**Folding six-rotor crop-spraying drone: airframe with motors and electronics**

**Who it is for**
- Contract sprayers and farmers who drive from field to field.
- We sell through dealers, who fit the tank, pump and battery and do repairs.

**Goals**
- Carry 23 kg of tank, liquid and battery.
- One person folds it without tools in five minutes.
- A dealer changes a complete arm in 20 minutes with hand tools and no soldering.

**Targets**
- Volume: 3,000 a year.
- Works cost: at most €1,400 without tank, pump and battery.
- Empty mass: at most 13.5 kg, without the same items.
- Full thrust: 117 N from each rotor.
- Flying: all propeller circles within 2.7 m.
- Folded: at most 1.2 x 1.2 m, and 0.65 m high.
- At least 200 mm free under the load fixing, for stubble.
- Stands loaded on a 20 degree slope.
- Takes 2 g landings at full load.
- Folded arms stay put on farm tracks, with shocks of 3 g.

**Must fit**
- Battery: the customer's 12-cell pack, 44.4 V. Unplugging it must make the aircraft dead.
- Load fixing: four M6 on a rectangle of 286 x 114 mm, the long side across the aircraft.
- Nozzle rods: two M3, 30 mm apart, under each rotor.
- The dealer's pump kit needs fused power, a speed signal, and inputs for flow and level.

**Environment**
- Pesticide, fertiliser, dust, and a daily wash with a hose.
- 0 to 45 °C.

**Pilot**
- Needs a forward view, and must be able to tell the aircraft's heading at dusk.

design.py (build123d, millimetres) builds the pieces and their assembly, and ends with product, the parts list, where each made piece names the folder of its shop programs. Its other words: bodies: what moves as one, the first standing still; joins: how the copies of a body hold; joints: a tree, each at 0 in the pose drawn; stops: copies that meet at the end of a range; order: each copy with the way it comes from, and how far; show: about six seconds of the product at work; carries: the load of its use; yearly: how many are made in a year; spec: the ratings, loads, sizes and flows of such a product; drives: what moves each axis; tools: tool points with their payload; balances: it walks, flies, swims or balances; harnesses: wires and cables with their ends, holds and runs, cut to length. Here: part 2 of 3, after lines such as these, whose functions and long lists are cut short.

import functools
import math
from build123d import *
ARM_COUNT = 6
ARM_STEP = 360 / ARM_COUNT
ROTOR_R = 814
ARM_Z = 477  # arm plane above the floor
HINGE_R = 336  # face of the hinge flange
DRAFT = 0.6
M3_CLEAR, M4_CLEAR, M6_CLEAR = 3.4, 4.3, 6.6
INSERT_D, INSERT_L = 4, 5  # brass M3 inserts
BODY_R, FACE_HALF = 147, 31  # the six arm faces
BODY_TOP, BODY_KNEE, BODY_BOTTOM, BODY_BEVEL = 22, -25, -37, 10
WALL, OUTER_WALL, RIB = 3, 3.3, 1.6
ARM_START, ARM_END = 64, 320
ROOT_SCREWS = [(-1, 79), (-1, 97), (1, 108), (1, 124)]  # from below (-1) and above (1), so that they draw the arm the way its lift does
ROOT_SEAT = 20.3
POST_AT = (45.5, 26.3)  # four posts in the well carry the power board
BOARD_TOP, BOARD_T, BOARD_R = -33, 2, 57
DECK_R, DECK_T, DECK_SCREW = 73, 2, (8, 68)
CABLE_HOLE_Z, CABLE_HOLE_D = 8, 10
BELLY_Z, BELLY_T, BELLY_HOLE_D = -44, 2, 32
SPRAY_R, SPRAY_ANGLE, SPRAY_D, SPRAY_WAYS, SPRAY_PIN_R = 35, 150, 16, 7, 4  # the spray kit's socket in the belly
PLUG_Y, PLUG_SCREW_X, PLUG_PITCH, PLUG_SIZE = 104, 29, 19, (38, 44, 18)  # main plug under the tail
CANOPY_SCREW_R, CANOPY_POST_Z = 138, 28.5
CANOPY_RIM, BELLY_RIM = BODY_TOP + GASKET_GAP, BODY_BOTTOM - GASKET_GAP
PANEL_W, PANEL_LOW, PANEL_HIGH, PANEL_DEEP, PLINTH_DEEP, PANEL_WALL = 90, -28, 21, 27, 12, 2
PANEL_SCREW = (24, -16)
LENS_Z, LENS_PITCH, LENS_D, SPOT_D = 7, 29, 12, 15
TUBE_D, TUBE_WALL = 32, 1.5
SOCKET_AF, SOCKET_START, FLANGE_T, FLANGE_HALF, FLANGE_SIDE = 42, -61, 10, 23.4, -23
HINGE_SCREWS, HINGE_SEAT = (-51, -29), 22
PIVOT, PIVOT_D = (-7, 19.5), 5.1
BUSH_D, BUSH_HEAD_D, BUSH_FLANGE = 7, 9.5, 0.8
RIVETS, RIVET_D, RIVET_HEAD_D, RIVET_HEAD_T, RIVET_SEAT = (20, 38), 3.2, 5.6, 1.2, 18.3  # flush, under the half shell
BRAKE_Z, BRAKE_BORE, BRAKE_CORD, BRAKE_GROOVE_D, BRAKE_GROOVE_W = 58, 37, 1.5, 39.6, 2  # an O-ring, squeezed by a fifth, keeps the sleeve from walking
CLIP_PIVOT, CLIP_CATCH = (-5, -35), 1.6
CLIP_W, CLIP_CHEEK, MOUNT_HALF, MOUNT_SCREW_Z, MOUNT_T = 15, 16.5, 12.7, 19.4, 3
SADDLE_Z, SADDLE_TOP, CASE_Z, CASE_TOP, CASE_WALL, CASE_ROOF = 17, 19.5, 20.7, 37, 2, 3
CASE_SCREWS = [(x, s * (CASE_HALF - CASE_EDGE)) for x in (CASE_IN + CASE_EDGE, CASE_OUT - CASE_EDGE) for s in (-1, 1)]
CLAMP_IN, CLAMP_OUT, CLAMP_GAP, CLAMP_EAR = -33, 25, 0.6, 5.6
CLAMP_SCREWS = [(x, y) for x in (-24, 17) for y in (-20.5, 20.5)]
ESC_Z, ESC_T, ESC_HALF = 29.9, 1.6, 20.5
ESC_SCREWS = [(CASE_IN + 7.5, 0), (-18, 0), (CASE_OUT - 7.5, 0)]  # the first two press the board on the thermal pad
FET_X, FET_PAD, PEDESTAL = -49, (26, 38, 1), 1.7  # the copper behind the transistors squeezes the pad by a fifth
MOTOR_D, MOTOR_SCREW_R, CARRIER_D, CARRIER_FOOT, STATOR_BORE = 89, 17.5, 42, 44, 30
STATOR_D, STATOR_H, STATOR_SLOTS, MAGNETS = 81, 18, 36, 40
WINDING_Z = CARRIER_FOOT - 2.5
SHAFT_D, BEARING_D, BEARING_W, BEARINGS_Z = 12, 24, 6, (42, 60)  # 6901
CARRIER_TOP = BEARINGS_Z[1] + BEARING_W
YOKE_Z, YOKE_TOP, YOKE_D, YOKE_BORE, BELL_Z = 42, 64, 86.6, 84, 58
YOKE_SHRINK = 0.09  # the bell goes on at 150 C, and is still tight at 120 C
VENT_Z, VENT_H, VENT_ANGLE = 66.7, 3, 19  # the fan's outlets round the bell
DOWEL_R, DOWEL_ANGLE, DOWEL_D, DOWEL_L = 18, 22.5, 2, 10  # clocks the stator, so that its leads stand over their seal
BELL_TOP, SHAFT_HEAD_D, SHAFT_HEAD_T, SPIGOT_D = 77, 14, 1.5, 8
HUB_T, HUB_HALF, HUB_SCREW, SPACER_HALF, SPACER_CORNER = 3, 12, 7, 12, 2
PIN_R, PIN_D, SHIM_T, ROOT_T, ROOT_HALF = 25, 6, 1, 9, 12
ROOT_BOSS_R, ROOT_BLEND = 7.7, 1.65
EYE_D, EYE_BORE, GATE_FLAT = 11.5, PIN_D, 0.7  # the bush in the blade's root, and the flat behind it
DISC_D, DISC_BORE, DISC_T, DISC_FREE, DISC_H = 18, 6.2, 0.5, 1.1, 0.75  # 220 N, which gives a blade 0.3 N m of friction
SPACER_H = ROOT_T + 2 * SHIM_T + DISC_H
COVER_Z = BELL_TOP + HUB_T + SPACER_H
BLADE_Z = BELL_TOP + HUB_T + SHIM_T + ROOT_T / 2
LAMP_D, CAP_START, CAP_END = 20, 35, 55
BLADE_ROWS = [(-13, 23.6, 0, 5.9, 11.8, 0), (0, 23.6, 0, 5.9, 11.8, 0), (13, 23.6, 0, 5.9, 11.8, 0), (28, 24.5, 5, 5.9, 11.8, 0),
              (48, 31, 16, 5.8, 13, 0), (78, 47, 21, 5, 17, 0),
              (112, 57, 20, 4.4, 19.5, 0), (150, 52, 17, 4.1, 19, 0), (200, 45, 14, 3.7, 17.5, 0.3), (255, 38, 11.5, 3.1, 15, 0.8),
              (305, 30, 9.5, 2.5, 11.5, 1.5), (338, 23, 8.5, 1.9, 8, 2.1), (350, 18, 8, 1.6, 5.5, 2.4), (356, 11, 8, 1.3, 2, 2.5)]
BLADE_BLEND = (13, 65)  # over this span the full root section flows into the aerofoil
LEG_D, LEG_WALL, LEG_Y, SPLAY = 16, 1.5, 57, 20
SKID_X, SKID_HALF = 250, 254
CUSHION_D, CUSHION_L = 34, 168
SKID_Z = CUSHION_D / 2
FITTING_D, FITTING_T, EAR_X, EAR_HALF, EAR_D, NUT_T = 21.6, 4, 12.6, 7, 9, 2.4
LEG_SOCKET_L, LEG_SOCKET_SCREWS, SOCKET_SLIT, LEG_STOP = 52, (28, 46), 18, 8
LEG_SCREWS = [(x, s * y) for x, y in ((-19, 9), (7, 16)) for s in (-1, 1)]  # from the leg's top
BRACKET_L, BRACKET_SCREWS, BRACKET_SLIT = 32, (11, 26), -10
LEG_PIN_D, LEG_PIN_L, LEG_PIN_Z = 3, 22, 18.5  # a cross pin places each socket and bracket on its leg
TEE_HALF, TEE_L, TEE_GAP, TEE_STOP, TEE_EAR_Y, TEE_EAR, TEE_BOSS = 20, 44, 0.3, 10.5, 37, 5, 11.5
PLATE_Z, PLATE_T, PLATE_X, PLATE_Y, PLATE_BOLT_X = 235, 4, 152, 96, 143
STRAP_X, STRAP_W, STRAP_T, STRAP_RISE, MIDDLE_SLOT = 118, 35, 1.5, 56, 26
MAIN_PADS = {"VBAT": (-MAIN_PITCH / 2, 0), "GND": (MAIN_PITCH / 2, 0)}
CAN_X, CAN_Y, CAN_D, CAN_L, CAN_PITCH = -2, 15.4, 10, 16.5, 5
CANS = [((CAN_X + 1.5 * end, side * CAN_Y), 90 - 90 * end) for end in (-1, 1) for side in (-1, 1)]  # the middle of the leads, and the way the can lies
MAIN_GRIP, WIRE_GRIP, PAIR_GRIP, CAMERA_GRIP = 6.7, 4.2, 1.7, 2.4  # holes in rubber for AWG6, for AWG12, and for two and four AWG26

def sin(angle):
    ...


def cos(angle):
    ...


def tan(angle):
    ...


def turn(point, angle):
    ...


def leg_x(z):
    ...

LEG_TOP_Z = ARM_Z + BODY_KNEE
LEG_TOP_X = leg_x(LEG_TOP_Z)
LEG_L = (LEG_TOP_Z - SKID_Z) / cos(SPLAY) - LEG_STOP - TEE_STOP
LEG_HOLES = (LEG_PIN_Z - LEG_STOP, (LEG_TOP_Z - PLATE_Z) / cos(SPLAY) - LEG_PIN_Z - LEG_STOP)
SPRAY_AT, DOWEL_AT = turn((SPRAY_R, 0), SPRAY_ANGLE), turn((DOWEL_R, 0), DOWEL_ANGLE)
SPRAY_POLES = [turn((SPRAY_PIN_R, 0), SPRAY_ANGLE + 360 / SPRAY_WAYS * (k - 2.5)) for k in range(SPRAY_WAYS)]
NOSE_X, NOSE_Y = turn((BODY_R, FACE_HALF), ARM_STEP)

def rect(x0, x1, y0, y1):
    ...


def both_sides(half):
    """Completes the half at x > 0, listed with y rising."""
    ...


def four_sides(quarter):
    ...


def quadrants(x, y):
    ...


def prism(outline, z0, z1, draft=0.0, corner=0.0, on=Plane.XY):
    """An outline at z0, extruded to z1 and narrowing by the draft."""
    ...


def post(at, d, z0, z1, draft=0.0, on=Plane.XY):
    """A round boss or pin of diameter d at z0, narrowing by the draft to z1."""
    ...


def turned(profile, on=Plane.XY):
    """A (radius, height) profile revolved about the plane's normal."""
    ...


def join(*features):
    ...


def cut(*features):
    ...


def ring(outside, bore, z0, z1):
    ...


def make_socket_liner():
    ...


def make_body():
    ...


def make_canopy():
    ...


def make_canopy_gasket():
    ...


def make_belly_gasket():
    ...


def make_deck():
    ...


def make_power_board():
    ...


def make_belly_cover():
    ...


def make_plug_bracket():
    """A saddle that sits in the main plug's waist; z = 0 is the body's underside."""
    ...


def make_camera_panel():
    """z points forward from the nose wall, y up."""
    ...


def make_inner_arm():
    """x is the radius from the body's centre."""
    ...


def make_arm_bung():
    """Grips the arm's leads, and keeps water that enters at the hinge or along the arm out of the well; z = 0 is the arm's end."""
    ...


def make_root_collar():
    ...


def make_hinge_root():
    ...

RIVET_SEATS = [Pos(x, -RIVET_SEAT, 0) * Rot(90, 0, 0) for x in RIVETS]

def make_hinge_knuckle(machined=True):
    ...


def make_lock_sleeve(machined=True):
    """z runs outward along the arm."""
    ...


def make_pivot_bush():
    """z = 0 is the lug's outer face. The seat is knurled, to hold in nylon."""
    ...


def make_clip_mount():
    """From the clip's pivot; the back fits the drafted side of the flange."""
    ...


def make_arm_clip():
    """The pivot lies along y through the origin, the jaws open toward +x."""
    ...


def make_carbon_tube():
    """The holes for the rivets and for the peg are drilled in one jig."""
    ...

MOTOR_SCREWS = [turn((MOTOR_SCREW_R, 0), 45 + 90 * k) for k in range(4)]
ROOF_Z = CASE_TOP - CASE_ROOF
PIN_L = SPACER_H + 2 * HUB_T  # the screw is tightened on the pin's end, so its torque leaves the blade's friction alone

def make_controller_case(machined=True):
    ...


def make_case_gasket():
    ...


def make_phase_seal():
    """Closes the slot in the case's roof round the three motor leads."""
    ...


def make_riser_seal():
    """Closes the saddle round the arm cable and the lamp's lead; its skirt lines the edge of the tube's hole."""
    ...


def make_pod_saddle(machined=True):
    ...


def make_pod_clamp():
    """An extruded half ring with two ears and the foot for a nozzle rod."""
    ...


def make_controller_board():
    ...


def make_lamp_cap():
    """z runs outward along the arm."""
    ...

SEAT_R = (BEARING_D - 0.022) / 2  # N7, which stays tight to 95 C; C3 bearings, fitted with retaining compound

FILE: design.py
CARRIER_BORE = [(SEAT_R + 0.4, CARRIER_TOP), (SEAT_R, CARRIER_TOP - 0.4), (SEAT_R, BEARINGS_Z[1]), (10.5, BEARINGS_Z[1]),
                (10.5, BEARINGS_Z[0] + BEARING_W), (SEAT_R, BEARINGS_Z[0] + BEARING_W), (SEAT_R, CASE_TOP + 0.4), (SEAT_R + 0.4, CASE_TOP)]
CARRIER_SKIN = [(CARRIER_D / 2 - 0.4, CASE_TOP), (CARRIER_D / 2, CASE_TOP + 0.4), (CARRIER_D / 2, CARRIER_FOOT), (STATOR_BORE / 2 - 0.02, CARRIER_FOOT),
                (STATOR_BORE / 2 - 0.02, CARRIER_TOP - 0.5), (STATOR_BORE / 2 - 0.52, CARRIER_TOP)]


def make_stator_carrier():
    with BuildPart() as carrier:
        with BuildSketch(Plane.XZ):
            Polygon(*CARRIER_SKIN, *CARRIER_BORE, align=None)
        revolve(axis=Axis.Z)
        cut(*[post(p, 3, CASE_TOP, CARRIER_FOOT) for p in MOTOR_SCREWS], post(DOWEL_AT, DOWEL_D, CASE_TOP, CARRIER_FOOT))
    return carrier.part


BELL_BOSS_D, BELL_DECK, BELL_EDGE, BELL_ROOF, BELL_NOSE_D, BELL_VANES = 29, 72, 70, 69, 14.8, 12
PUTTY_R = 32  # bell, shaft and magnet ring are balanced together to G6.3, with putty behind this ledge and under the magnets
SHAFT_HEAD_Z = BELL_TOP - SHAFT_HEAD_T - 0.1


def bell_vents():
    """The three outlets between the vanes that face +x."""
    rim = MOTOR_D / 2
    spans = [[rim * sin(360 / BELL_VANES * k + s * VENT_ANGLE / 2) for s in (-1, 1)] for k in (-1, 0, 1)]
    with BuildPart() as vents:
        join(*[prism(rect(*span, VENT_Z - VENT_H / 2, VENT_Z + VENT_H / 2), rim + 1.5, 28, 1.5, 0.9, Plane.YZ) for span in spans])
        cut(post((0, 0), YOKE_D - 5, BELL_Z, BELL_TOP))
    return vents.solids()


def make_motor_bell(machined=True):
    rim, boss, seat, stock = MOTOR_D / 2, BELL_BOSS_D / 2, YOKE_D / 2, 0.5
    with BuildPart() as bell:
        with BuildSketch(Plane.XZ):
            Polygon((rim + stock + 0.25, BELL_Z - stock), (rim + stock - 0.1, BELL_EDGE - stock), (rim - 1.5, BELL_EDGE + 1.3), (boss + stock + 0.2, BELL_DECK),
                    (boss + stock, BELL_TOP + stock), (4.6, BELL_TOP + stock), (5.3, CARRIER_TOP - stock), (BELL_NOSE_D / 2 - stock, CARRIER_TOP - stock),
                    (BELL_NOSE_D / 2 + 3, BELL_ROOF), (PUTTY_R, BELL_ROOF), (PUTTY_R + 0.2, BELL_ROOF - 1), (PUTTY_R + 1.2, BELL_ROOF - 1), (PUTTY_R + 3, BELL_ROOF),
                    (seat - 2.1, BELL_ROOF), (seat - 1.6, BELL_ROOF - 0.5), (seat - 1.3, YOKE_TOP - stock),
                    (seat - 0.65, YOKE_TOP - stock), (seat - 0.25, BELL_Z - stock), align=None)
        revolve(axis=Axis.Z)
        with PolarLocations(0, BELL_VANES, start_angle=180 / BELL_VANES):  # vanes draw air up through the windings
            join(prism(rect(17, seat - 4, -1.1, 1.1), BELL_ROOF + 0.2, BELL_ROOF - 3, 6))
        cut(*[vent.rotate(Axis.Z, 90 * k) for vent in bell_vents() for k in range(4)])
        if machined:
            add(turned([(SHAFT_D / 2, CARRIER_TOP), (boss, CARRIER_TOP), (boss, YOKE_TOP), (seat, YOKE_TOP), (seat, BELL_Z + 0.3), (seat + 0.3, BELL_Z), (rim, BELL_Z),
                        (rim, BELL_DECK + 0.1), (boss, BELL_DECK + 0.1), (boss, BELL_TOP), (SHAFT_HEAD_D / 2 + 0.1, BELL_TOP),
                        (SHAFT_HEAD_D / 2 + 0.1, SHAFT_HEAD_Z), (SHAFT_D / 2 + 0.4, SHAFT_HEAD_Z), (SHAFT_D / 2, SHAFT_HEAD_Z - 0.4)]), mode=Mode.INTERSECT)
            cut(*[post(p, 3, CARRIER_TOP, BELL_TOP) for p in quadrants(HUB_SCREW, HUB_SCREW)])
    return bell.part


FLOAT_SHIM = 0.3  # picked at assembly to take up the rotor's end float
GROOVE_Z = BEARINGS_Z[0] - FLOAT_SHIM
SHAFT_END, SHAFT_TOP, GROOVE_D, GROOVE_W = GROOVE_Z - 2.5, BELL_TOP + 6, 11.5, 1.1  # DIN 471 groove


def make_motor_shaft():
    r = SHAFT_D / 2
    with BuildPart() as shaft:
        with BuildSketch(Plane.XZ):
            Polygon((0, SHAFT_END), (r - 0.4, SHAFT_END), (r, SHAFT_END + 0.4), (r, CARRIER_TOP), (r + 0.02, CARRIER_TOP + 0.5), (r + 0.02, SHAFT_HEAD_Z),
                    (SHAFT_HEAD_D / 2, SHAFT_HEAD_Z), (SHAFT_HEAD_D / 2, SHAFT_HEAD_Z + SHAFT_HEAD_T), (SPIGOT_D / 2 - 0.05, SHAFT_HEAD_Z + SHAFT_HEAD_T),
                    (SPIGOT_D / 2 - 0.05, SHAFT_TOP - 0.5), (SPIGOT_D / 2 - 0.55, SHAFT_TOP), (0, SHAFT_TOP), align=None)
            Polygon(*rect(GROOVE_D / 2, r + 1, GROOVE_Z - GROOVE_W, GROOVE_Z), align=None, mode=Mode.SUBTRACT)
        revolve(axis=Axis.Z)
    return shaft.part


HUB_OUTLINE = four_sides([(HUB_HALF, 10), (HUB_HALF - 2, PIN_R + 5), (5, PIN_R + 11)])
HUB_CORNER = 3


def make_hub_plate():
    with BuildPart() as plate:
        with BuildSketch() as flat:
            Polygon(*HUB_OUTLINE, align=None)
            fillet(flat.vertices(), HUB_CORNER)
            Circle(SPIGOT_D / 2, mode=Mode.SUBTRACT)
            with Locations((0, PIN_R), (0, -PIN_R)):
                Circle(PIN_D / 2, mode=Mode.SUBTRACT)
            with Locations(*quadrants(HUB_SCREW, HUB_SCREW)):
                Circle(M3_CLEAR / 2, mode=Mode.SUBTRACT)
        extrude(amount=HUB_T)
    return plate.part


def make_hub_spacer():
    with BuildPart() as spacer:
        with BuildSketch():
            RectangleRounded(2 * HUB_HALF, 2 * SPACER_HALF, SPACER_CORNER)
            with Locations((HUB_HALF, 0), (-HUB_HALF, 0)):
                Circle(3.5, mode=Mode.SUBTRACT)
        extrude(amount=SPACER_H, taper=1.2)
        cut(post((0, 0), SPIGOT_D + 0.9, 0, SPACER_H, 2), *[post(p, M3_CLEAR + 0.8, 0, SPACER_H, 2) for p in quadrants(HUB_SCREW, HUB_SCREW)],
            *[post((0, s * (SPACER_HALF - 3.9)), 4, 0, SPACER_H, 2) for s in (-1, 1)])
    return spacer.part


PIN_HEAD_D, PIN_HEAD_T, PIN_KEY, PIN_KEY_DEEP, PIN_THREAD = 9.5, 3, 4, 2.2, 9.5
PIN_PROFILE = [(0, -PIN_HEAD_T), (PIN_HEAD_D / 2, -PIN_HEAD_T), (PIN_HEAD_D / 2, 0), (PIN_D / 2 - 0.04, 0), (PIN_D / 2 - 0.04, PIN_L - 0.4),
               (PIN_D / 2 - 0.2, PIN_L), (0, PIN_L)]


def make_blade_pin():
    with BuildPart() as pin:
        with BuildSketch(Plane.XZ):
            Polygon(*PIN_PROFILE, align=None)
        revolve(axis=Axis.Z)
        cut(post((0, 0), 4, PIN_L, PIN_L - PIN_THREAD))
        cut(prism(hexagon(PIN_KEY), -PIN_HEAD_T, PIN_KEY_DEEP - PIN_HEAD_T))  # a key holds the pin while its screw is tightened
    return pin.part


def make_blade_bush():
    """Knurled, and moulded into the blade's root."""
    return ring(EYE_D, EYE_BORE, -ROOT_T / 2, ROOT_T / 2)


def blade_point(row, along, above, hand):
    """A point of a section: along the chord from the leading edge, and above the chord line."""
    span, _, pitch, _, lead, drop = row
    y, z = turn((lead - along, above), pitch)
    return Vector(span, hand * y, z - drop)


def blade_section(row, hand):
    """A cambered aerofoil with a blunt trailing edge, which fills out to a rounded bar at the root."""
    span, chord, pitch, thick, steps = *row[:4], 8
    camber, points = 0.035 * chord * min(pitch / 8, 1), []
    full = min(max((BLADE_BLEND[1] - span) / (BLADE_BLEND[1] - BLADE_BLEND[0]), 0), 1)
    for k in range(-steps, steps + 1):
        t, angle = 1 - cos(90 * k / steps), 172 * abs(k) / steps
        half = (thick - 0.3) * 5 * (0.2969 * math.sqrt(t) - 0.126 * t - 0.3516 * t ** 2 + 0.2843 * t ** 3 - 0.1036 * t ** 4) + 0.4 * t  # NACA four-digit
        swell = (abs(cos(angle)) ** 3 + sin(angle) ** 3) ** (-1 / 3)
        t, half = t + full * ((1 - swell * cos(angle)) / 2 - t), half + full * (swell * sin(angle) * thick / 2 - half)
        points.append(blade_point(row, t * chord, 4 * camber * t * (1 - t) + math.copysign(half, k), hand))
    return Face(Wire([Edge.make_spline(points, parameters=list(range(len(points)))), Edge.make_line(points[-1], points[0])]))


def blade(hand):
    # Blades are paired by their moment about the pin, and each propeller is trimmed to 6 g mm on a mandrel
    with BuildPart() as piece:
        loft([blade_section(row, hand) for row in BLADE_ROWS])
        # The solid root is rounded about the pin, with a boss for the washers and a flat for the gate.
        behind = prism(rect(-2 * ROOT_HALF, 0, -2 * ROOT_HALF, 2 * ROOT_HALF), -ROOT_T, ROOT_T)
        cut(behind.cut(turned([(0, -ROOT_T), (ROOT_HALF - 0.3, -ROOT_T), (ROOT_HALF, 0), (ROOT_HALF - 0.3, ROOT_T), (0, ROOT_T)])))
        add(prism(rect(GATE_FLAT - ROOT_HALF, 2 * ROTOR_R, -50, 50), -50, 50), mode=Mode.INTERSECT)
        with BuildSketch(Plane.YZ):
            with BuildLine():
                edge, foot = (ROOT_BOSS_R, ROOT_T / 2), (ROOT_BOSS_R + ROOT_BLEND, ROOT_T / 2 - ROOT_BLEND)
                Polyline(edge, (0, edge[1]), (0, 0), (foot[0] + 0.2, 0), foot)
                RadiusArc(foot, edge, ROOT_BLEND + 0.35)
            make_face()
            mirror(about=Plane.XZ)
        revolve(axis=Axis.Z)
        cut(post((0, 0), EYE_D, -ROOT_T, ROOT_T))
    return piece.part


def make_blade_ccw():
    return blade(1)


def make_blade_cw():  # every second propeller has the other hand
    return blade(-1)


# ---- Landing gear
def nut_pocket(x, y):
    return [(x + v, y - u) for u, v in hexagon(5.6)]


def gusset(outline, y0, y1):
    return (prism(outline, -y0, -y1, on=Plane.XZ) & prism(rect(-40, 0, y0, y1), -6, 40, DRAFT)).solid()


def clamp_slit(length, start):
    return prism(rect(0, 30, -1.2, 1.2), length + 0.1, start, DRAFT)


def leg_pin_hole(z):
    return post((0, z), LEG_PIN_D, -FITTING_D, FITTING_D, on=Plane.XZ)


def leg_clamp(length, screws, seat, foot, slit_from):
    """A slit collar along z with two clamp screws and captive nuts, standing on a foot plate that lies on the slanted plane seat."""
    with BuildPart() as clamp:
        join(prism([(x * cos(SPLAY), y) for x, y in foot], -16, 20, DRAFT, 3))
        add(prism(rect(-60, 60, -60, 60), 0, FITTING_T, on=seat), mode=Mode.INTERSECT)
        join(post((0, 0), FITTING_D + 0.5, -10, length, DRAFT),
             *[prism(rect(0, EAR_X + EAR_D / 2, z - EAR_D / 2, z + EAR_D / 2), 0, s * EAR_HALF, 1, 4, Plane.XZ) for z in screws for s in (-1, 1)])
        split(bisect_by=seat, keep=Keep.TOP)
        cut(clamp_slit(length, slit_from), post((0, 0), LEG_D + 1.2, length, length - 1, 35),
            *[post((EAR_X, z), M3_CLEAR, -8, 8, on=Plane.XZ) for z in screws],
            *[prism(nut_pocket(EAR_X, z), NUT_T - EAR_HALF, -12, on=Plane.XZ) for z in screws])
    return clamp.part


SOCKET_SEAT, BRACKET_SEAT = Plane.XY.rotated((0, -SPLAY, 0)), Plane.XY.rotated((0, SPLAY, 0))
BRACKET_BOLT = PLATE_BOLT_X - leg_x(PLATE_Z)


def make_leg_socket(machined=True):
    foot = [(-25.5, -14), (-2, -21.5), (12, -21.5), (19, -7), (19, 7), (12, 21.5), (-2, 21.5), (-25.5, 14)]
    with BuildPart() as socket:
        add(leg_clamp(LEG_SOCKET_L, LEG_SOCKET_SCREWS, SOCKET_SEAT, foot, SOCKET_SLIT))
        join(gusset([(-22, -5.5), (-10, -2), (-10, 24)], -1.4, 1.4))
        cut(post((0, 0), LEG_D - 0.3, LEG_SOCKET_L, LEG_STOP, DRAFT), post((0, 0), LEG_D - 1.7, -8, LEG_STOP, 1))
        if machined:
            cut(turned([(0, LEG_STOP - LEG_D / 2 / tan(59)), (LEG_D / 2, LEG_STOP), (LEG_D / 2, LEG_SOCKET_L), (0, LEG_SOCKET_L)]),
                *[post(p, 3.8, -1, FITTING_T + 1, on=SOCKET_SEAT) for p in LEG_SCREWS], leg_pin_hole(LEG_PIN_Z))
    return socket.part


def make_tank_bracket(machined=True):
    with BuildPart() as bracket:
        add(leg_clamp(BRACKET_L, BRACKET_SCREWS, BRACKET_SEAT, rect(BRACKET_BOLT - 8, 0, -9, 9), BRACKET_SLIT))
        # Two gussets, which also keep the M6 nut from turning
        join(*[gusset([(-31, 13.5), (-6.5, 4.5), (-6.5, BRACKET_L - 2), (-28, 20)], *sorted((s * 4.9, s * 7.9))) for s in (-1, 1)])
        cut(post((0, 0), LEG_D - 0.3, BRACKET_L, -10, DRAFT))
        if machined:
            cut(post((0, 0), LEG_D, -10, BRACKET_L), post((BRACKET_BOLT, 0), M6_CLEAR, -1, FITTING_T + 1, on=BRACKET_SEAT), leg_pin_hole(LEG_PIN_Z))
    return bracket.part


def make_tee_half():
    """x lies along the skid, y up the leg; two halves close round both tubes."""
    ear = EAR_X + EAR_D / 2
    with BuildPart() as half:
        join(post((0, 0), FITTING_D, -TEE_HALF, TEE_HALF, on=Plane.YZ), post((0, 0), FITTING_D - 0.4, 0, -TEE_L, on=Plane.XZ),
             prism(rect(-ear, ear, TEE_EAR_Y - 5, TEE_EAR_Y + 5), 0, TEE_EAR, 2, 3), post((0, 0), 9, 0, TEE_BOSS, 3))
        split(bisect_by=Plane.XY.offset(TEE_GAP), keep=Keep.TOP)
        cut(post((0, 0), LEG_D, -TEE_HALF, TEE_HALF, on=Plane.YZ), post((0, 0), LEG_D, -TEE_STOP, -TEE_L, on=Plane.XZ),
            *[post(p, M3_CLEAR, 0, TEE_BOSS) for p in ((0, 0), (EAR_X, TEE_EAR_Y), (-EAR_X, TEE_EAR_Y))],
            prism(nut_pocket(-EAR_X, TEE_EAR_Y), TEE_EAR - NUT_T, TEE_BOSS))
    return half.part


def make_leg():
    with BuildPart() as leg:
        add(ring(LEG_D, LEG_D - 2 * LEG_WALL, 0, LEG_L))
        cut(*[leg_pin_hole(z) for z in LEG_HOLES])
    return leg.part


def make_skid():
    with BuildPart() as skid:
        with BuildSketch(Plane.YZ):
            Circle(LEG_D / 2)
            Circle(LEG_D / 2 - LEG_WALL, mode=Mode.SUBTRACT)
        extrude(amount=SKID_HALF, both=True)
        cut(*[post((s * LEG_Y, 0), M3_CLEAR, -LEG_D, LEG_D) for s in (-1, 1)])
    return skid.part


def make_skid_cushion():
    """A foam sock; z = 0 is the skid's end."""
    with BuildPart() as cushion:
        join(post((0, 0), CUSHION_D, 5 - CUSHION_L, 5))
        fillet(cushion.edges().sort_by(Axis.Z)[-1], 7)
        fillet(cushion.edges().sort_by(Axis.Z)[0], 3)
        cut(post((0, 0), LEG_D - 0.6, -CUSHION_L, 0))  # stretched over the skid
    return cushion.part


def make_battery_plate():
    with BuildPart() as plate:
        with BuildSketch() as flat:
            Polygon(*four_sides([(PLATE_X, LEG_Y + 8), (PLATE_X - 44, PLATE_Y)]), align=None)
            fillet(flat.vertices(), 14)
            for s in (-1, 1):  # herringbone of drain slots
                with Locations(*[(s * 33, 17 * k) for k in range(-4, 5)]):
                    SlotOverall(46, 6, rotation=s * 33, mode=Mode.SUBTRACT)
            with GridLocations(0, 54, 1, 3):  # strap slots
                SlotOverall(MIDDLE_SLOT, 4, rotation=90, mode=Mode.SUBTRACT)
                with Locations(*[(s * x, 0) for s in (-1, 1) for x in (STRAP_X - 12, STRAP_X)]):
                    SlotOverall(STRAP_W + 5, 4, rotation=90, mode=Mode.SUBTRACT)
            with Locations(*quadrants(PLATE_BOLT_X, LEG_Y)):  # the tank's four M6 fixings
                Circle(M6_CLEAR / 2, mode=Mode.SUBTRACT)
        extrude(amount=PLATE_T)
    return plate.part


# ---- Bought units
def make_battery_strap():
    """z = 0 is the plate's underside."""
    with BuildPart() as strap:
        with BuildSketch(Plane.XZ):
            for grow, mode in ((STRAP_T, Mode.ADD), (0, Mode.SUBTRACT)):
                x, spring = STRAP_X - 2 + grow, PLATE_T + 12
                with BuildLine():
                    Polyline((-x, spring), (-x, -grow), (x, -grow), (x, spring))
                    EllipticalCenterArc((0, spring), x, STRAP_RISE - 12 + grow, start_angle=0, arc_size=180)
                make_face(mode=mode)
        extrude(amount=STRAP_W / 2, both=True)
    return strap.part


def make_stator():
    top = CARRIER_FOOT + STATOR_H
    with BuildPart() as stator:
        join(turned([(STATOR_BORE / 2, CARRIER_FOOT), (27, CARRIER_FOOT), (28, WINDING_Z), (38, WINDING_Z), (39, CARRIER_FOOT),
                     (STATOR_D / 2, CARRIER_FOOT), (STATOR_D / 2, top), (39, top), (38, top + 2.5), (28, top + 2.5), (27, top), (STATOR_BORE / 2, top)]))
        with PolarLocations(0, STATOR_SLOTS, start_angle=180 / STATOR_SLOTS):
            cut(prism(rect(32, STATOR_D, -0.5, 0.5), CASE_TOP, BELL_TOP))
        with PolarLocations(22, 8):
            cut(post((0, 0), 7, CASE_TOP, BELL_TOP))
        cut(post(DOWEL_AT, DOWEL_D + 0.1, CARRIER_FOOT, CARRIER_FOOT + DOWEL_L / 2 + 1))
    return stator.part


def make_magnet_ring():
    with BuildPart() as rotor:
        add(ring(YOKE_D + YOKE_SHRINK, YOKE_BORE, YOKE_Z, YOKE_TOP))
        with PolarLocations(0, MAGNETS):
            join(prism(rect(STATOR_D / 2 + 0.4, YOKE_BORE / 2 + 0.2, -2.6, 2.6), CARRIER_FOOT, CARRIER_FOOT + STATOR_H))
    return rotor.part


def make_bus_capacitor():
    """Lies under the board, whose underside is z = 0, on its two bent leads."""
    axis = -CAN_D / 2 - 0.1
    with BuildPart() as can:
        join(post((0, axis), CAN_D, 2, 2 + CAN_L, on=Plane.YZ))
        fillet(can.edges().filter_by(GeomType.CIRCLE), 0.6)
        for y in (-CAN_PITCH / 2, CAN_PITCH / 2):
            join(post((y, axis), 0.6, 0, 2, on=Plane.YZ), post((0, y), 1.6, 0, axis - 0.4, 4.5))
    return can.part


def make_circlip():
    with BuildPart() as clip:
        with BuildSketch():
            with Locations((0, 0.35)):
                Circle(GROOVE_D / 2 + 1.45)
            Polygon(*rect(-5, 5, -7.8, -3.5), align=None)
            Circle(GROOVE_D / 2, mode=Mode.SUBTRACT)
            Polygon(*rect(-1.65, 1.65, -10, 0), align=None, mode=Mode.SUBTRACT)
            with Locations((-3.35, -6.5), (3.35, -6.5)):
                Circle(0.85, mode=Mode.SUBTRACT)
        extrude(amount=1)
    return clip.part


def make_disc_spring():
    """As fitted; it stands on its outer edge."""
    with BuildPart() as disc:
        join(turned([(DISC_D / 2, 0), (DISC_D / 2, DISC_T), (DISC_BORE / 2, DISC_H), (DISC_BORE / 2, DISC_H - DISC_T)]))
    return disc.part


def make_sleeve_ring():
    with BuildPart() as o_ring:
        Torus((BRAKE_BORE + BRAKE_CORD) / 2, BRAKE_CORD / 2)
    return o_ring.part


def make_tube_rivet():
    """A countersunk blind rivet as set; z = 0 is the top of its head."""
    r, grip = RIVET_D / 2, RIVET_SEAT - TUBE_D / 2 + TUBE_WALL + 0.1
    with BuildPart() as rivet:
        join(turned([(0.9, 0), (RIVET_HEAD_D / 2, 0), (r, -RIVET_HEAD_T), (r, -grip), (r + 0.7, -grip - 0.1), (r + 0.7, -grip - 1.2), (r - 0.3, -grip - 2.4),
                     (0, -grip - 2.6), (0, -1), (0.9, -1)]))
    return rivet.part


def spring_pin(d, length):
    """ISO 8752, from z = 0 down."""
    with BuildPart() as pin:
        join(turned([(0.3 * d, 0), (0.4 * d, 0), (d / 2, -0.5), (d / 2, 0.5 - length), (0.4 * d, -length), (0.3 * d, -length)]))
        cut(prism(rect(0, d, -0.15, 0.15), -length, 0))
    return pin.part


SPRAY_END = BELLY_Z - 9


def make_spray_socket():
    """Soldered under the power board; its shoulder lies on the belly cover."""
    with BuildPart() as socket:
        join(post((0, 0), SPRAY_D + 4, BOARD_TOP - BOARD_T, BELLY_Z + BELLY_T), post((0, 0), SPRAY_D, BELLY_Z + BELLY_T, SPRAY_END))
        cut(ring(SPRAY_D - 2.4, SPRAY_D - 4.4, SPRAY_END, BELLY_Z))
        with Locations(*SPRAY_POLES):
            cut(post((0, 0), 1.2, SPRAY_END, BELLY_Z))
    return socket.part


def make_socket_cap():
    with BuildPart() as cap:
        join(post((0, 0), SPRAY_D + 3, BELLY_Z - 1, SPRAY_END - 2))
        chamfer(cap.edges().sort_by(Axis.Z)[0], 1)
        cut(post((0, 0), SPRAY_D - 0.3, BELLY_Z, SPRAY_END))  # stretched over the socket
    return cap.part


def blind_grommet(hole, wall, flange, bead, lip, pierced):
    """z = 0 is the wall's outer face. The leads pierce its membrane; pierced: (place, diameter) for each."""
    r, rim, middle = hole / 2, flange / 2, wall / 2
    with BuildPart() as grommet:
        join(turned([(0, middle - 1), (r - 2, middle - 1), (r - 2, -lip), (rim - 0.5, -lip), (rim, 0), (r + 0.2, 0), (r + 0.2, wall), (bead / 2, wall),
                     (bead / 2 - 1, wall + lip), (r - 2, wall + lip), (r - 2, middle + 1), (0, middle + 1)]))
        cut(*[post(at, d, -lip, wall + lip) for at, d in pierced])
    return grommet.part


def make_belly_grommet():
    return blind_grommet(BELLY_HOLE_D, BELLY_T, BELLY_HOLE_D + 6, BELLY_HOLE_D + 4, 2, [(at, MAIN_GRIP) for at in MAIN_PADS.values()])


def make_nose_grommet():
    return blind_grommet(CABLE_HOLE_D, OUTER_WALL, 14, 11.5, 1.5, [((0, 0), CAMERA_GRIP)])


def gh_socket(mouth, pins):
    """The room for a JST GH plug, 1.25 mm pitch."""
    half = (1.25 * pins + 1.6) / 2
    return prism(rect(-half, half, -2.25, 2.25), -3.3, 3.3).moved(mouth)


def unit_case(size, corner=3, sockets=None):
    with BuildPart() as case:
        with BuildSketch():
            RectangleRounded(size[0], size[1], corner)
        extrude(amount=size[2])
        chamfer(case.edges().group_by(Axis.Z)[-1], min(1, corner / 3))
        for socket in (sockets or {}).values():
            cut(gh_socket(*socket))
    return case.part


def in_side(size, x, side, pins):
    """A socket in a case's front (-1) or back (1)."""
    return Pos(x, side * size[1] / 2, size[2] / 2) * Rot(-90 * side, 0, 0), pins


CONTROLLER_SIZE, MODULE_SIZE, RECEIVER_SIZE = (52, 70, 16), (22, 40, 13), (44, 30, 12)
# The compass lies in the nose, at the far end from the main plug and its leads
MODULE_X, RECEIVER_Y, ANTENNA_Y, ANTENNA_D = 41, 100, -98, 46
CONTROLLER_SOCKETS = {name: in_side(CONTROLLER_SIZE, *where) for name, where in {
    "antenna": (-17, -1, 4), "throttle": (0, -1, 8), "supply": (17, -1, 3), "lamp": (-17, 1, 5), "spray": (-4, 1, 6), "radio": (8, 1, 4)}.items()}
RECEIVER_SOCKETS = {name: in_side(RECEIVER_SIZE, *where) for name, where in {"camera": (-13, -1, 4), "control": (1, -1, 4), "supply": (14, -1, 2)}.items()}
MODULE_INLET = Pos(-3, MODULE_SIZE[1] / 2, 8) * Rot(-90, 0, 0)


def make_power_module():
    with BuildPart() as module:
        add(unit_case(MODULE_SIZE))
        cut(prism(rect(-5.3, 5.3, -2.8, 2.8), -6.2, 1).moved(MODULE_INLET))  # XT30
    return module.part


def make_antenna():
    with BuildPart() as antenna:
        Cylinder(ANTENNA_D / 2, 13, align=(Align.CENTER, Align.CENTER, Align.MIN))
        fillet(antenna.edges().sort_by(Axis.Z)[-1], 5)
    return antenna.part


CAMERA_BACK = 15

def make_camera():
    """A camera between two spot lamps, in the panel's coordinates."""
    with BuildPart() as camera:
        join(prism(rect(-38, 38, LENS_Z - 8.6, LENS_Z + 8.6), CAMERA_BACK, PANEL_DEEP - PANEL_WALL, corner=8))
        for k in (-1, 0, 1):
            r = (SPOT_D if k else LENS_D) / 2 - 0.1
            with Locations((k * LENS_PITCH, LENS_Z)):
                join(turned([(0, CAMERA_BACK), (r, CAMERA_BACK), (r, PANEL_DEEP + 1.5), (r - 1.2, PANEL_DEEP + 1.5), (r - 3, PANEL_DEEP - 1), (0, PANEL_DEEP)]))
    return camera.part


def make_status_lamp():
    with BuildPart() as lamp:
        join(prism(both_sides([(9, -9), (13, 9)]), 0, 4, 15, 3))
    return lamp.part


LAMP_BACK = CAP_END - 7


def make_arm_lamp():
    with BuildPart() as lamp:
        join(turned([(0, LAMP_BACK), (12, LAMP_BACK), (12, CAP_END - 2), (LAMP_D / 2 - 0.1, CAP_END - 2), (LAMP_D / 2 - 0.1, CAP_END), (6, CAP_END + 1), (0, CAP_END + 1.3)]))
        cut(gh_socket(Pos(0, 0, LAMP_BACK) * Rot(0, 0, 90), 2))
    return lamp.part


def make_main_plug():
    wide, long, high = PLUG_SIZE
    with BuildPart() as plug:
        join(prism(rect(-wide / 2, wide / 2, -high, 0), -long / 2, long / 2, corner=3, on=Plane.XZ))
        cut(prism(rect(-wide, wide, -2 * high, 1), -5.1, 5.1, on=Plane.XZ).cut(prism(rect(1 - wide / 2, wide / 2 - 1, 1 - high, 5), -6, 6, corner=2, on=Plane.XZ)))
        cut(*[post((s * PLUG_PITCH / 2, -high / 2), 11, -long / 2, -6, on=Plane.XZ) for s in (-1, 1)])
    return plug.part


CAP_HEADS = {3: (5.5, 2.5), 4: (7, 3), 5: (8.5, 4)}  # ISO 4762: head, key
BUTTON_HEADS = {3: (5.7, 1.65, 2), 4: (7.6, 2.2, 2.5), 5: (9.5, 2.75, 3), 6: (10.5, 3.3, 4)}  # ISO 7380: head, height, key
PAN_HEADS = {2.9: (5.5, 2.4), 3.5: (6.6, 2.9)}
LOCK_NUTS = {3: (5.5, 2.4, 4), 4: (7, 3.2, 5), 5: (8, 4.7, 6.2), 6: (10, 5.2, 7)}  # ISO 10511, M5 and M6 ISO 7040: flats, hexagon, height


def hexagon(flats):
    return [turn((flats / 2 / cos(30), 0), 60 * k) for k in range(6)]


def cap_screw(d, length):
    head, key = CAP_HEADS[d]
    with BuildPart() as screw:
        join(turned([(0, -length), (d / 2, -length), (d / 2, 0), (head / 2, 0), (head / 2, 0.9 * d), (0.45 * head, d), (0, d)]))
        cut(prism(hexagon(key), 0.45 * d, d))
    return screw.part


def button_screw(d, length):
    head, high, key = BUTTON_HEADS[d]
    with BuildPart() as screw:
        join(turned([(0, -length), (d / 2, -length), (d / 2, 0), (head / 2, 0), (head / 2, 0.2 * high), (0.4 * head, 0.7 * high), (0.26 * head, high), (0, high)]))
        cut(prism(hexagon(key), 0.3 * high, high))
    return screw.part


def flanged_screw(d, length):
    """ISO 7380-2."""
    with BuildPart() as screw:
        join(button_screw(d, length), post((0, 0), 2.3 * d, 0, 0.16 * d))
    return screw.part


def tapping_screw(d, length):
    head, high = PAN_HEADS[d]
    with BuildPart() as screw:
        join(turned([(0, -length), (0.1 * d, -length), (d / 2, 0.8 * d - length), (d / 2, 0), (head / 2, 0), (head / 2, 0.58 * high), (head / 3, high), (0, high)]))
        cut(prism(rect(-1.4, 1.4, -0.35, 0.35), 1.1, high), prism(rect(-0.35, 0.35, -1.4, 1.4), 1.1, high))
    return screw.part


def lock_nut(d):
    flats, solid, high = LOCK_NUTS[d]
    with BuildPart() as nut:
        join(prism(hexagon(flats), 0, solid), post((0, 0), 0.94 * flats, solid, high, 14))
        cut(post((0, 0), d, 0, high))
    return nut.part


# ---- Places
FLIP = Rot(180, 0, 0)
ALONG_X = Rot(0, 90, 0)
CENTRE = Pos(0, 0, ARM_Z)
ARMS = [CENTRE * Rot(0, 0, ARM_STEP * k) for k in range(ARM_COUNT)]
HINGES = [arm * Pos(HINGE_R, 0, 0) for arm in ARMS]
PODS = [arm * Pos(ROTOR_R, 0, 0) for arm in ARMS]
BLADE_PINS = [[pod * Rot(0, 0, a) * Pos(PIN_R, 0, 0) for a in (90, -90)] for pod in PODS]
PINS = [pin for pair in BLADE_PINS for pin in pair]
NOSE = CENTRE * Pos(0, BODY_TOP * tan(DRAFT) - NOSE_Y, 0) * Rot(90 + DRAFT, 0, 0)
TAIL = Rot(0, 0, 180) * NOSE
DECK_TOP = BODY_TOP + DECK_T
CONTROLLER, MODULE = (CENTRE * Pos(x, 0, DECK_TOP) for x in (0, MODULE_X))
RECEIVER, ANTENNA = (CENTRE * Pos(0, y, BODY_TOP) for y in (RECEIVER_Y, ANTENNA_Y))
UNITS = {"Flight controller-1": (CONTROLLER, CONTROLLER_SOCKETS), "Receiver-1": (RECEIVER, RECEIVER_SOCKETS)}
SIDES = [Rot(0, 0, 0), Rot(0, 0, 180)]
CORNERS = [side * Pos(0, y, 0) for side in SIDES for y in (-LEG_Y, LEG_Y)]
LEG_TOPS = [corner * Pos(LEG_TOP_X, 0, LEG_TOP_Z) * Rot(0, -SPLAY, 0) * FLIP for corner in CORNERS]
BRACKETS = [corner * Pos(leg_x(PLATE_Z), 0, PLATE_Z) * Rot(0, -SPLAY, 0) for corner in CORNERS]
ON_SKID = Pos(SKID_X, 0, SKID_Z) * Rot(0, 90 - SPLAY, 0) * Rot(0, 0, 90)
SKIDS = [side * ON_SKID for side in SIDES]
TEES = [corner * ON_SKID for corner in CORNERS]
CUSHIONS = [skid * Rot(0, a, 0) * Pos(0, 0, SKID_HALF) for skid in SKIDS for a in (90, -90)]
# The middle of each clamp screw of the landing gear
CLAMPS = [*[top * Pos(EAR_X, 0, z) * Rot(90, 0, 0) for top in LEG_TOPS for z in LEG_SOCKET_SCREWS],
          *[bracket * Pos(EAR_X, 0, z) * Rot(90, 0, 0) for bracket in BRACKETS for z in BRACKET_SCREWS]]
TEE_CLAMPS = [tee * Rot(0, a, 0) * Pos(EAR_X, TEE_EAR_Y, 0) for tee in TEES for a in (0, 180)]
# Fasteners and other pieces that go in along their own z
SEATS = {
    "Insert": [*[arm * Pos(CANOPY_SCREW_R, 0, CANOPY_POST_Z) for arm in ARMS], *[CENTRE * Pos(*p, BODY_TOP) for p in quadrants(*DECK_SCREW)]],
    "Canopy screw": [arm * Pos(CANOPY_SCREW_R, 0, CANOPY_POST_Z + 2) for arm in ARMS],
    "Deck screw": [CENTRE * Pos(*p, DECK_TOP) for p in quadrants(*DECK_SCREW)],
    "Belly screw": [CENTRE * Pos(*p, BOARD_TOP - BOARD_T - 2.5) * FLIP for p in quadrants(*POST_AT)],
    "Plug screw": [CENTRE * Pos(s * PLUG_SCREW_X, PLUG_Y, BODY_BOTTOM - WALL) * FLIP for s in (-1, 1)],
    "Panel screw": [NOSE * Pos(s * PANEL_SCREW[0], PANEL_SCREW[1], WALL) for s in (-1, 1)],
    "Root screw": [arm * Rot(90 - 90 * side, 0, 0) * Pos(x, 0, ROOT_SEAT) for arm in ARMS for side, x in ROOT_SCREWS],
    "Hinge screw": [hinge * Rot(90 * k, 0, 0) * Pos(x, 0, HINGE_SEAT) for hinge in HINGES for k in range(4) for x in HINGE_SCREWS],
    "Tube rivet": [hinge * seat for hinge in HINGES for seat in RIVET_SEATS],
    "Pivot bush": [hinge * Pos(*PIVOT, 0) * Rot(a, 0, 0) * Pos(0, 0, FLANGE_HALF) for hinge in HINGES for a in (0, 180)],
    "Pivot bolt": [hinge * Pos(*PIVOT, FLANGE_HALF + BUSH_FLANGE) for hinge in HINGES],
    "Pivot nut": [hinge * Pos(*PIVOT, -FLANGE_HALF - BUSH_FLANGE) * FLIP for hinge in HINGES],
    "Mount screw": [hinge * Pos(CLIP_PIVOT[0], FLANGE_SIDE - MOUNT_T, s * MOUNT_SCREW_Z) * Rot(90, 0, 0) for hinge in HINGES for s in (-1, 1)],
    "Clip bolt": [hinge * Pos(*CLIP_PIVOT, CLIP_CHEEK) for hinge in HINGES],
    "Clip nut": [hinge * Pos(*CLIP_PIVOT, -CLIP_CHEEK) * FLIP for hinge in HINGES],
    "Stator pin": [pod * Pos(*DOWEL_AT, CARRIER_FOOT + DOWEL_L / 2) for pod in PODS],
    "Motor screw": [pod * Pos(*p, ROOF_Z) * FLIP for pod in PODS for p in MOTOR_SCREWS],
    "Board screw": [pod * Pos(*p, ESC_Z) * FLIP for pod in PODS for p in ESC_SCREWS],
    "Case screw": [pod * Pos(*p, SADDLE_Z) * FLIP for pod in PODS for p in CASE_SCREWS],
    "Clamp screw": [pod * Pos(*p, -CLAMP_EAR) * FLIP for pod in PODS for p in CLAMP_SCREWS],
    "Hub screw": [pod * Pos(*p, COVER_Z + HUB_T) for pod in PODS for p in quadrants(HUB_SCREW, HUB_SCREW)],
    "Blade screw": [pin * Pos(0, 0, COVER_Z + HUB_T) for pin in PINS],
    "Socket screw": [top * SOCKET_SEAT.location * Pos(*p, FITTING_T) for top in LEG_TOPS for p in LEG_SCREWS],
    "Leg pin": [at * Pos(0, 0, LEG_PIN_Z) * Rot(90, 0, 0) * Pos(0, 0, LEG_PIN_L / 2) for pair in zip(LEG_TOPS, BRACKETS) for at in pair],
    "Leg screw": [at * Pos(0, 0, EAR_HALF) for at in CLAMPS],
    "Skid bolt": [tee * Pos(0, 0, TEE_BOSS) for tee in TEES],
    "Leg nut": [at * FLIP * Pos(0, 0, EAR_HALF - NUT_T) * Rot(0, 0, 90) for at in CLAMPS],
    "Tee screw": [at * Pos(0, 0, TEE_EAR) for at in TEE_CLAMPS],
    "Tee nut": [at * FLIP * Pos(0, 0, TEE_EAR - NUT_T) * Rot(0, 0, 90) for at in TEE_CLAMPS],
    "Skid nut": [tee * FLIP * Pos(0, 0, TEE_BOSS) for tee in TEES],
    "Plate bolt": [corner * Pos(PLATE_BOLT_X, 0, PLATE_Z - PLATE_T) * FLIP for corner in CORNERS],
    "Plate nut": [corner * Pos(PLATE_BOLT_X, 0, PLATE_Z + FITTING_T) for corner in CORNERS],
}

if __name__ == "__main__":
    inner_arm, root_collar, hinge_root, knuckle = make_inner_arm(), make_root_collar(), make_hinge_root(), make_hinge_knuckle()
    sleeve, bush, clip_mount, arm_clip, tube = make_lock_sleeve(), make_pivot_bush(), make_clip_mount(), make_arm_clip(), make_carbon_tube()
    case, case_gasket, saddle, pod_clamp = make_controller_case(), make_case_gasket(), make_pod_saddle(), make_pod_clamp()
    phase_seal, riser_seal, shaft_shim = make_phase_seal(), make_riser_seal(), ring(16, SHAFT_D + 0.1, -FLOAT_SHIM, 0)
    controller_board, lamp_cap, arm_lamp, heat_pad = make_controller_board(), make_lamp_cap(), make_arm_lamp(), unit_case(FET_PAD, 1)
    carrier, stator, magnet_ring, bell, shaft = make_stator_carrier(), make_stator(), make_magnet_ring(), make_motor_bell(), make_motor_shaft()
    outer_ring, inner_ring, circlip = ring(BEARING_D, 16.4, 0, BEARING_W), ring(15.8, SHAFT_D, 0, BEARING_W), make_circlip()
    hub_plate, spacer, blade_pin, shim = make_hub_plate(), make_hub_spacer(), make_blade_pin(), ring(20, 6.2, 0, SHIM_T)
    blade_ccw, blade_cw = make_blade_ccw(), make_blade_cw()
    leg_socket, bracket, tee_half, leg, skid, cushion = make_leg_socket(), make_tank_bracket(), make_tee_half(), make_leg(), make_skid(), make_skid_cushion()
    insert, m3x6, m3x8, m3x10, m4x8 = ring(INSERT_D, 3, -INSERT_L, 0), button_screw(3, 6), button_screw(3, 8), button_screw(3, 10), button_screw(4, 8)
    m5x55, m6x20, tap29, tap35 = button_screw(5, 55), button_screw(6, 20), tapping_screw(2.9, 13), tapping_screw(3.5, 16)
    m3x12, m3x14, m3x16, m3x30, m4x40 = cap_screw(3, 12), cap_screw(3, 14), cap_screw(3, 16), cap_screw(3, 30), cap_screw(4, 40)
    m3x25, flanged, nuts = button_screw(3, 25), flanged_screw(3, 10), {d: lock_nut(d) for d in LOCK_NUTS}
    liner, bung, sleeve_ring, rivet = make_socket_liner(), make_arm_bung(), make_sleeve_ring(), make_tube_rivet()
    blade_bush, disc_spring, stator_pin, leg_pin = make_blade_bush(), make_disc_spring(), spring_pin(DOWEL_D, DOWEL_L), spring_pin(LEG_PIN_D, LEG_PIN_L)
    can = make_bus_capacitor()
    assembly = Compound(children=[
        CENTRE * make_body(),  # Body-1
        CENTRE * make_canopy(),  # Canopy-1
        CENTRE * Pos(0, 0, BODY_TOP) * make_canopy_gasket(),  # Canopy gasket-1
        CENTRE * Pos(0, 0, BODY_TOP) * make_deck(),  # Deck-1
        CENTRE * Pos(0, 0, BOARD_TOP - BOARD_T) * make_power_board(),  # Power board-1
        CENTRE * make_belly_cover(),  # Belly cover-1
        CENTRE * Pos(0, 0, BELLY_RIM) * make_belly_gasket(),  # Belly gasket-1
        CENTRE * Pos(0, 0, BELLY_Z) * make_belly_grommet(),  # Belly grommet-1
        CENTRE * Pos(*SPRAY_AT, 0) * make_spray_socket(),  # Spray socket-1
        CENTRE * Pos(*SPRAY_AT, 0) * make_socket_cap(),  # Socket cap-1
        CENTRE * Pos(0, PLUG_Y, BODY_BOTTOM) * make_main_plug(),  # Main plug-1
        CENTRE * Pos(0, PLUG_Y, BODY_BOTTOM) * make_plug_bracket(),  # Plug bracket-1
        CONTROLLER * unit_case(CONTROLLER_SIZE, sockets=CONTROLLER_SOCKETS),  # Flight controller-1
        MODULE * make_power_module(),  # Power module-1
        RECEIVER * unit_case(RECEIVER_SIZE, sockets=RECEIVER_SOCKETS),  # Receiver-1
        ANTENNA * make_antenna(),  # Satellite antenna-1
        NOSE * make_camera_panel(),  # Camera panel-1
        NOSE * make_camera(),  # Camera-1
        NOSE * Pos(0, CABLE_HOLE_Z, 0) * FLIP * make_nose_grommet(),  # Nose grommet-1
        TAIL * Pos(0, CABLE_HOLE_Z, 0) * make_status_lamp(),  # Status lamp-1
        *[arm * liner for arm in ARMS],  # Socket liner
        *[arm * inner_arm for arm in ARMS],  # Inner arm
        *[arm * Plane.YZ.offset(ARM_START).location * bung for arm in ARMS],  # Arm bung
        *[arm * Pos(BODY_R, 0, 0) * ALONG_X * root_collar for arm in ARMS],  # Root collar
        *[hinge * hinge_root for hinge in HINGES],  # Hinge root
        *[hinge * knuckle for hinge in HINGES],  # Hinge knuckle
        *[hinge * ALONG_X * sleeve for hinge in HINGES],  # Lock sleeve
        *[hinge * ALONG_X * Pos(0, 0, BRAKE_Z) * sleeve_ring for hinge in HINGES],  # Sleeve ring
        *[at * rivet for at in SEATS["Tube rivet"]],  # Tube rivet
        *[at * bush for at in SEATS["Pivot bush"]],  # Pivot bush
        *[hinge * Pos(*CLIP_PIVOT, 0) * clip_mount for hinge in HINGES],  # Clip mount
        *[hinge * Pos(*CLIP_PIVOT, 0) * Rot(90, 180, 0) * arm_clip for hinge in HINGES],  # Arm clip
        *[pod * tube for pod in PODS],  # Carbon tube
        *[pod * case for pod in PODS],  # Controller case
        *[pod * Pos(0, 0, SADDLE_TOP) * case_gasket for pod in PODS],  # Case gasket
        *[pod * saddle for pod in PODS],  # Pod saddle
        *[pod * phase_seal for pod in PODS],  # Phase seal
        *[pod * riser_seal for pod in PODS],  # Riser seal
        *[pod * pod_clamp for pod in PODS],  # Pod clamp
        *[pod * Pos(0, 0, ESC_Z) * controller_board for pod in PODS],  # Controller board
        *[pod * Pos(*at, ESC_Z) * Rot(0, 0, angle) * can for pod in PODS for at, angle in CANS],  # Bus capacitor
        *[pod * Pos(FET_X, 0, ROOF_Z - PEDESTAL) * FLIP * heat_pad for pod in PODS],  # Thermal pad
        *[pod * ALONG_X * lamp_cap for pod in PODS],  # Lamp cap
        *[pod * ALONG_X * arm_lamp for pod in PODS],  # Arm lamp
        *[pod * carrier for pod in PODS],  # Stator carrier
        *[pod * stator for pod in PODS],  # Stator
        *[at * stator_pin for at in SEATS["Stator pin"]],  # Stator pin
        *[pod * magnet_ring for pod in PODS],  # Magnet ring
        *[pod * bell for pod in PODS],  # Motor bell
        *[pod * shaft for pod in PODS],  # Motor shaft
        *[pod * Pos(0, 0, z) * outer_ring for pod in PODS for z in BEARINGS_Z],  # Bearing outer ring
        *[pod * Pos(0, 0, z) * inner_ring for pod in PODS for z in BEARINGS_Z],  # Bearing inner ring
        *[pod * Pos(0, 0, BEARINGS_Z[0]) * shaft_shim for pod in PODS],  # Shaft shim
        *[pod * Pos(0, 0, GROOVE_Z - 1.05) * circlip for pod in PODS],  # Circlip
        *[pod * Pos(0, 0, z) * hub_plate for pod in PODS for z in (BELL_TOP, COVER_Z)],  # Hub plate
        *[pod * Pos(0, 0, BELL_TOP + HUB_T) * spacer for pod in PODS],  # Hub spacer
        *[pin * Pos(0, 0, BELL_TOP) * blade_pin for pin in PINS],  # Blade pin
        *[pin * Pos(0, 0, z) * shim for pair in BLADE_PINS for z in (BELL_TOP + HUB_T, BLADE_Z + ROOT_T / 2) for pin in pair],  # Blade shim
        *[pin * Pos(0, 0, COVER_Z - DISC_H) * disc_spring for pin in PINS],  # Disc spring
        *[pin * Pos(0, 0, BLADE_Z) * blade_bush for pin in PINS],  # Blade bush
        *[pin * Pos(0, 0, BLADE_Z) * blade_ccw for pair in BLADE_PINS[1::2] for pin in pair],  # Blade CCW
        *[pin * Pos(0, 0, BLADE_Z) * blade_cw for pair in BLADE_PINS[::2] for pin in pair],  # Blade CW
        *[top * leg_socket for top in LEG_TOPS],  # Leg socket
        *[top * Pos(0, 0, LEG_STOP) * leg for top in LEG_TOPS],  # Leg
        *[at * bracket for at in BRACKETS],  # Tank bracket
        *[at * leg_pin for at in SEATS["Leg pin"]],  # Leg pin
        *[tee * Rot(0, a, 0) * tee_half for tee in TEES for a in (0, 180)],  # Tee half
        *[at * skid for at in SKIDS],  # Skid
        *[at * cushion for at in CUSHIONS],  # Skid cushion
        Pos(0, 0, PLATE_Z - PLATE_T) * make_battery_plate(),  # Battery plate-1
        Pos(0, 0, PLATE_Z - PLATE_T) * make_battery_strap(),  # Battery strap-1
        *[at * insert for at in SEATS["Insert"]],  # Insert
        *[at * m3x8 for at in SEATS["Canopy screw"]],  # Canopy screw
        *[at * m3x8 for at in SEATS["Deck screw"]],  # Deck screw
        *[at * tap29 for at in SEATS["Belly screw"]],  # Belly screw
        *[at * tap29 for at in SEATS["Plug screw"]],  # Plug screw
        *[at * tap29 for at in SEATS["Panel screw"]],  # Panel screw
        *[at * m3x8 for at in SEATS["Root screw"]],  # Root screw
        *[at * flanged for at in SEATS["Hinge screw"]],  # Hinge screw
        *[at * m5x55 for at in SEATS["Pivot bolt"]],  # Pivot bolt
        *[at * nuts[5] for at in SEATS["Pivot nut"]],  # Pivot nut
        *[at * tap29 for at in SEATS["Mount screw"]],  # Mount screw
        *[at * m4x40 for at in SEATS["Clip bolt"]],  # Clip bolt
        *[at * nuts[4] for at in SEATS["Clip nut"]],  # Clip nut
        *[at * m3x8 for at in SEATS["Motor screw"]],  # Motor screw
        *[at * m3x6 for at in SEATS["Board screw"]],  # Board screw
        *[at * m3x10 for at in SEATS["Case screw"]],  # Case screw
        *[at * m3x14 for at in SEATS["Clamp screw"]],  # Clamp screw
        *[at * m3x25 for at in SEATS["Hub screw"]],  # Hub screw
        *[at * m4x8 for at in SEATS["Blade screw"]],  # Blade screw
        *[at * tap35 for at in SEATS["Socket screw"]],  # Socket screw
        *[at * m3x16 for at in SEATS["Leg screw"]],  # Leg screw
        *[at * m3x12 for at in SEATS["Tee screw"]],  # Tee screw
        *[at * m3x30 for at in SEATS["Skid bolt"]],  # Skid bolt
        *[at * nuts[3] for at in SEATS["Leg nut"]],  # Leg nut
        *[at * nuts[3] for at in SEATS["Tee nut"]],  # Tee nut
        *[at * nuts[3] for at in SEATS["Skid nut"]],  # Skid nut
        *[at * m6x20 for at in SEATS["Plate bolt"]],  # Plate bolt
        *[at * nuts[6] for at in SEATS["Plate nut"]],  # Plate nut
    ])


# ---- The product
UP, DOWN = [0, 0, 1], [0, 0, -1]
NUMBERS = range(1, ARM_COUNT + 1)


def point(place, *local):
    return [round(v, 3) for v in (place * Pos(*local)).position]


def way(place, *local):
    return [round(v, 5) for v in (place * Pos(*local)).position - place.position]


def copies(piece, n=1, each=1):
    """The names of the nth set of a piece's copies."""
    return [f"{piece}-{(n - 1) * each + k + 1}" for k in range(each)]


def all_of(*fasteners):
    return [name for piece in fasteners for name in copies(piece, 1, len(SEATS[piece]))]


def blades(n):
    return copies("Blade CW" if n % 2 else "Blade CCW", (n + 1) // 2, 2)


def put(names, direction, travel):
    return {"put": [names] if isinstance(names, str) else names, "from": direction, "travel": travel}


def drive_in(names, travel=20):
    """Steps that put fasteners in along their axes, one step for each direction."""
    sets = {}
    for name in names:
        piece, _, number = name.rpartition("-")
        sets.setdefault(tuple(way(SEATS[piece][int(number) - 1], 0, 0, 1)), []).append(name)
    return [put(group, list(direction), travel) for direction, group in sets.items()]


def made(name, material, finish, **more):
    return {name: {"folder": name.lower().replace(" ", "_"), "material": material, "finish": finish, **more}}


NYLON, BLACK, GREY = "PA6-GF30", "#1d1d1f plastic", "#8c8e91 paint"
MOTOR = "frameless brushless outrunner motor 8118, 100 KV, 12S, 80 A, stator and magnet ring"
PIECES = {
    **made("Body", NYLON, BLACK), **made("Canopy", "ASA", "#1746e0 paint"), **made("Canopy gasket", "foam", "black rubber"),
    **made("Deck", "ABS", BLACK), **made("Power board", "FR4", "black plastic"), **made("Belly cover", NYLON, BLACK),
    **made("Belly gasket", "foam", "black rubber"), **made("Plug bracket", NYLON, BLACK), **made("Camera panel", "ASA", "#2a2a28 plastic"),
    **made("Inner arm", "aluminium 6063-T6", "black anodised"), **made("Root collar", "rubber EPDM", "black rubber"),
    **made("Socket liner", NYLON, BLACK), **made("Arm bung", "rubber EPDM", "black rubber"), **made("Blade bush", "brass C360", "brass"),
    **made("Hinge root", NYLON, BLACK), **made("Hinge knuckle", NYLON, BLACK),
    **made("Lock sleeve", NYLON, "#29292b plastic"),
    **made("Pivot bush", "brass C360", "brass"), **made("Clip mount", NYLON, BLACK), **made("Arm clip", NYLON, BLACK),
    **made("Controller case", "aluminium A380", GREY), **made("Case gasket", "silicone", "black rubber"), **made("Pod saddle", "aluminium A380", GREY),
    **made("Phase seal", "rubber EPDM", "black rubber"), **made("Riser seal", "rubber EPDM", "black rubber"),
    **made("Pod clamp", "aluminium 6063-T6", GREY), **made("Controller board", "FR4", "green plastic"),
    **made("Lamp cap", "PC", "white plastic"), **made("Stator carrier", "aluminium 6061-T6", "black anodised"),
    **made("Motor bell", "aluminium A380", "#77797c paint"), **made("Motor shaft", "stainless steel 420", "stainless steel"),
    **made("Hub plate", "aluminium 6061-T6", "black anodised"), **made("Hub spacer", "aluminium A380", "aluminium"),
    **made("Blade pin", "stainless steel 304", "stainless steel"), **made("Blade CCW", NYLON, "#262628 plastic"), **made("Blade CW", NYLON, "#262628 plastic"),
    **made("Leg socket", NYLON, BLACK), **made("Leg", "aluminium 6061-T6", "black anodised"), **made("Tank bracket", NYLON, BLACK),
    **made("Tee half", NYLON, BLACK), **made("Skid", "aluminium 6061-T6", "black anodised"), **made("Skid cushion", "foam", "#222222 rubber"),
    **made("Battery plate", "aluminium 6061-T6", "#55565a paint"),
    "Carbon tube": {"bought": "roll-wrapped carbon fibre tube 32 x 29 x 517, cut and drilled by its maker", "material": "carbon fibre", "finish": "#2b2b2d plastic", "grams": 114},
    "Stator": {"bought": MOTOR, "material": "electrical steel M270-35A", "finish": "copper", "grams": 390},
    "Magnet ring": {"bought": MOTOR, "material": "steel", "finish": "#232325 paint", "grams": 118},
    "Bearing outer ring": {"bought": "BEARING 6901"}, "Bearing inner ring": {"bought": "BEARING 6901"},
    "Circlip": {"bought": "shaft circlip DIN 471 12 x 1, groove 11.5 x 1.1", "material": "spring steel", "finish": "blackened steel", "grams": 0.5, "flexible": True},
    "Shaft shim": {"bought": "shim ring 12 x 16 x 0.3", "material": "stainless steel 304", "finish": "stainless steel", "grams": 0.2},
    "Blade shim": {"bought": "PTFE-faced stainless thrust washer 6.2 x 20 x 1", "material": "stainless steel 304", "finish": "stainless steel", "grams": 2},
    "Disc spring": {"bought": f"stainless disc spring {DISC_D} x {DISC_BORE} x {DISC_T}, free height {DISC_FREE}, 220 N as fitted",
                    "material": "stainless spring steel 301", "finish": "stainless steel", "grams": 0.9},
    "Sleeve ring": {"bought": "ORING 37x1.5", "material": "rubber EPDM", "finish": "black rubber"},
    "Tube rivet": {"bought": "blind rivet 3.2 x 8, countersunk, stainless, grip 3.5 to 5", "material": "stainless steel 304", "finish": "stainless steel",
                   "grams": 0.5, "set": True},
    "Stator pin": {"bought": "slotted spring pin ISO 8752 2 x 10", "material": "stainless spring steel 301", "finish": "stainless steel", "grams": 0.15},
    "Leg pin": {"bought": "slotted spring pin ISO 8752 3 x 22", "material": "stainless spring steel 301", "finish": "stainless steel", "grams": 0.75},
    "Hinge screw": {"bought": "flanged button head socket screw M3x10, ISO 7380-2", "material": "stainless steel 304", "finish": "stainless steel", "grams": 0.8,
                    "threads": [{"male": True, "d": 3, "pitch": 0.5, "from": [0, 0, 0], "to": [0, 0, -10]}]},
    "Thermal pad": {"bought": "ultra-soft insulating thermal gap pad 26 x 38 x 1, 6 W/mK", "material": "silicone", "finish": "grey rubber", "grams": 3.3},
    "Bus capacitor": {"bought": "hybrid polymer capacitor 180 uF 63 V, 10 x 16.5, 4.6 A ripple", "material": "aluminium 6061-T6", "finish": "aluminium", "grams": 2},
    "Spray socket": {"bought": "sealed circular connector 16 mm, 7 poles, board mount, 125 V 5 A", "material": "PA6", "finish": "black plastic", "grams": 8},
    "Socket cap": {"bought": "push-on dust cap for a 16 mm connector", "material": "rubber EPDM", "finish": "black rubber", "grams": 1.5},
    "Arm lamp": {"bought": "LED navigation lamp 20 mm, 12 V 0.5 W, potted", "material": "PC", "finish": "#26282a plastic", "grams": 5},
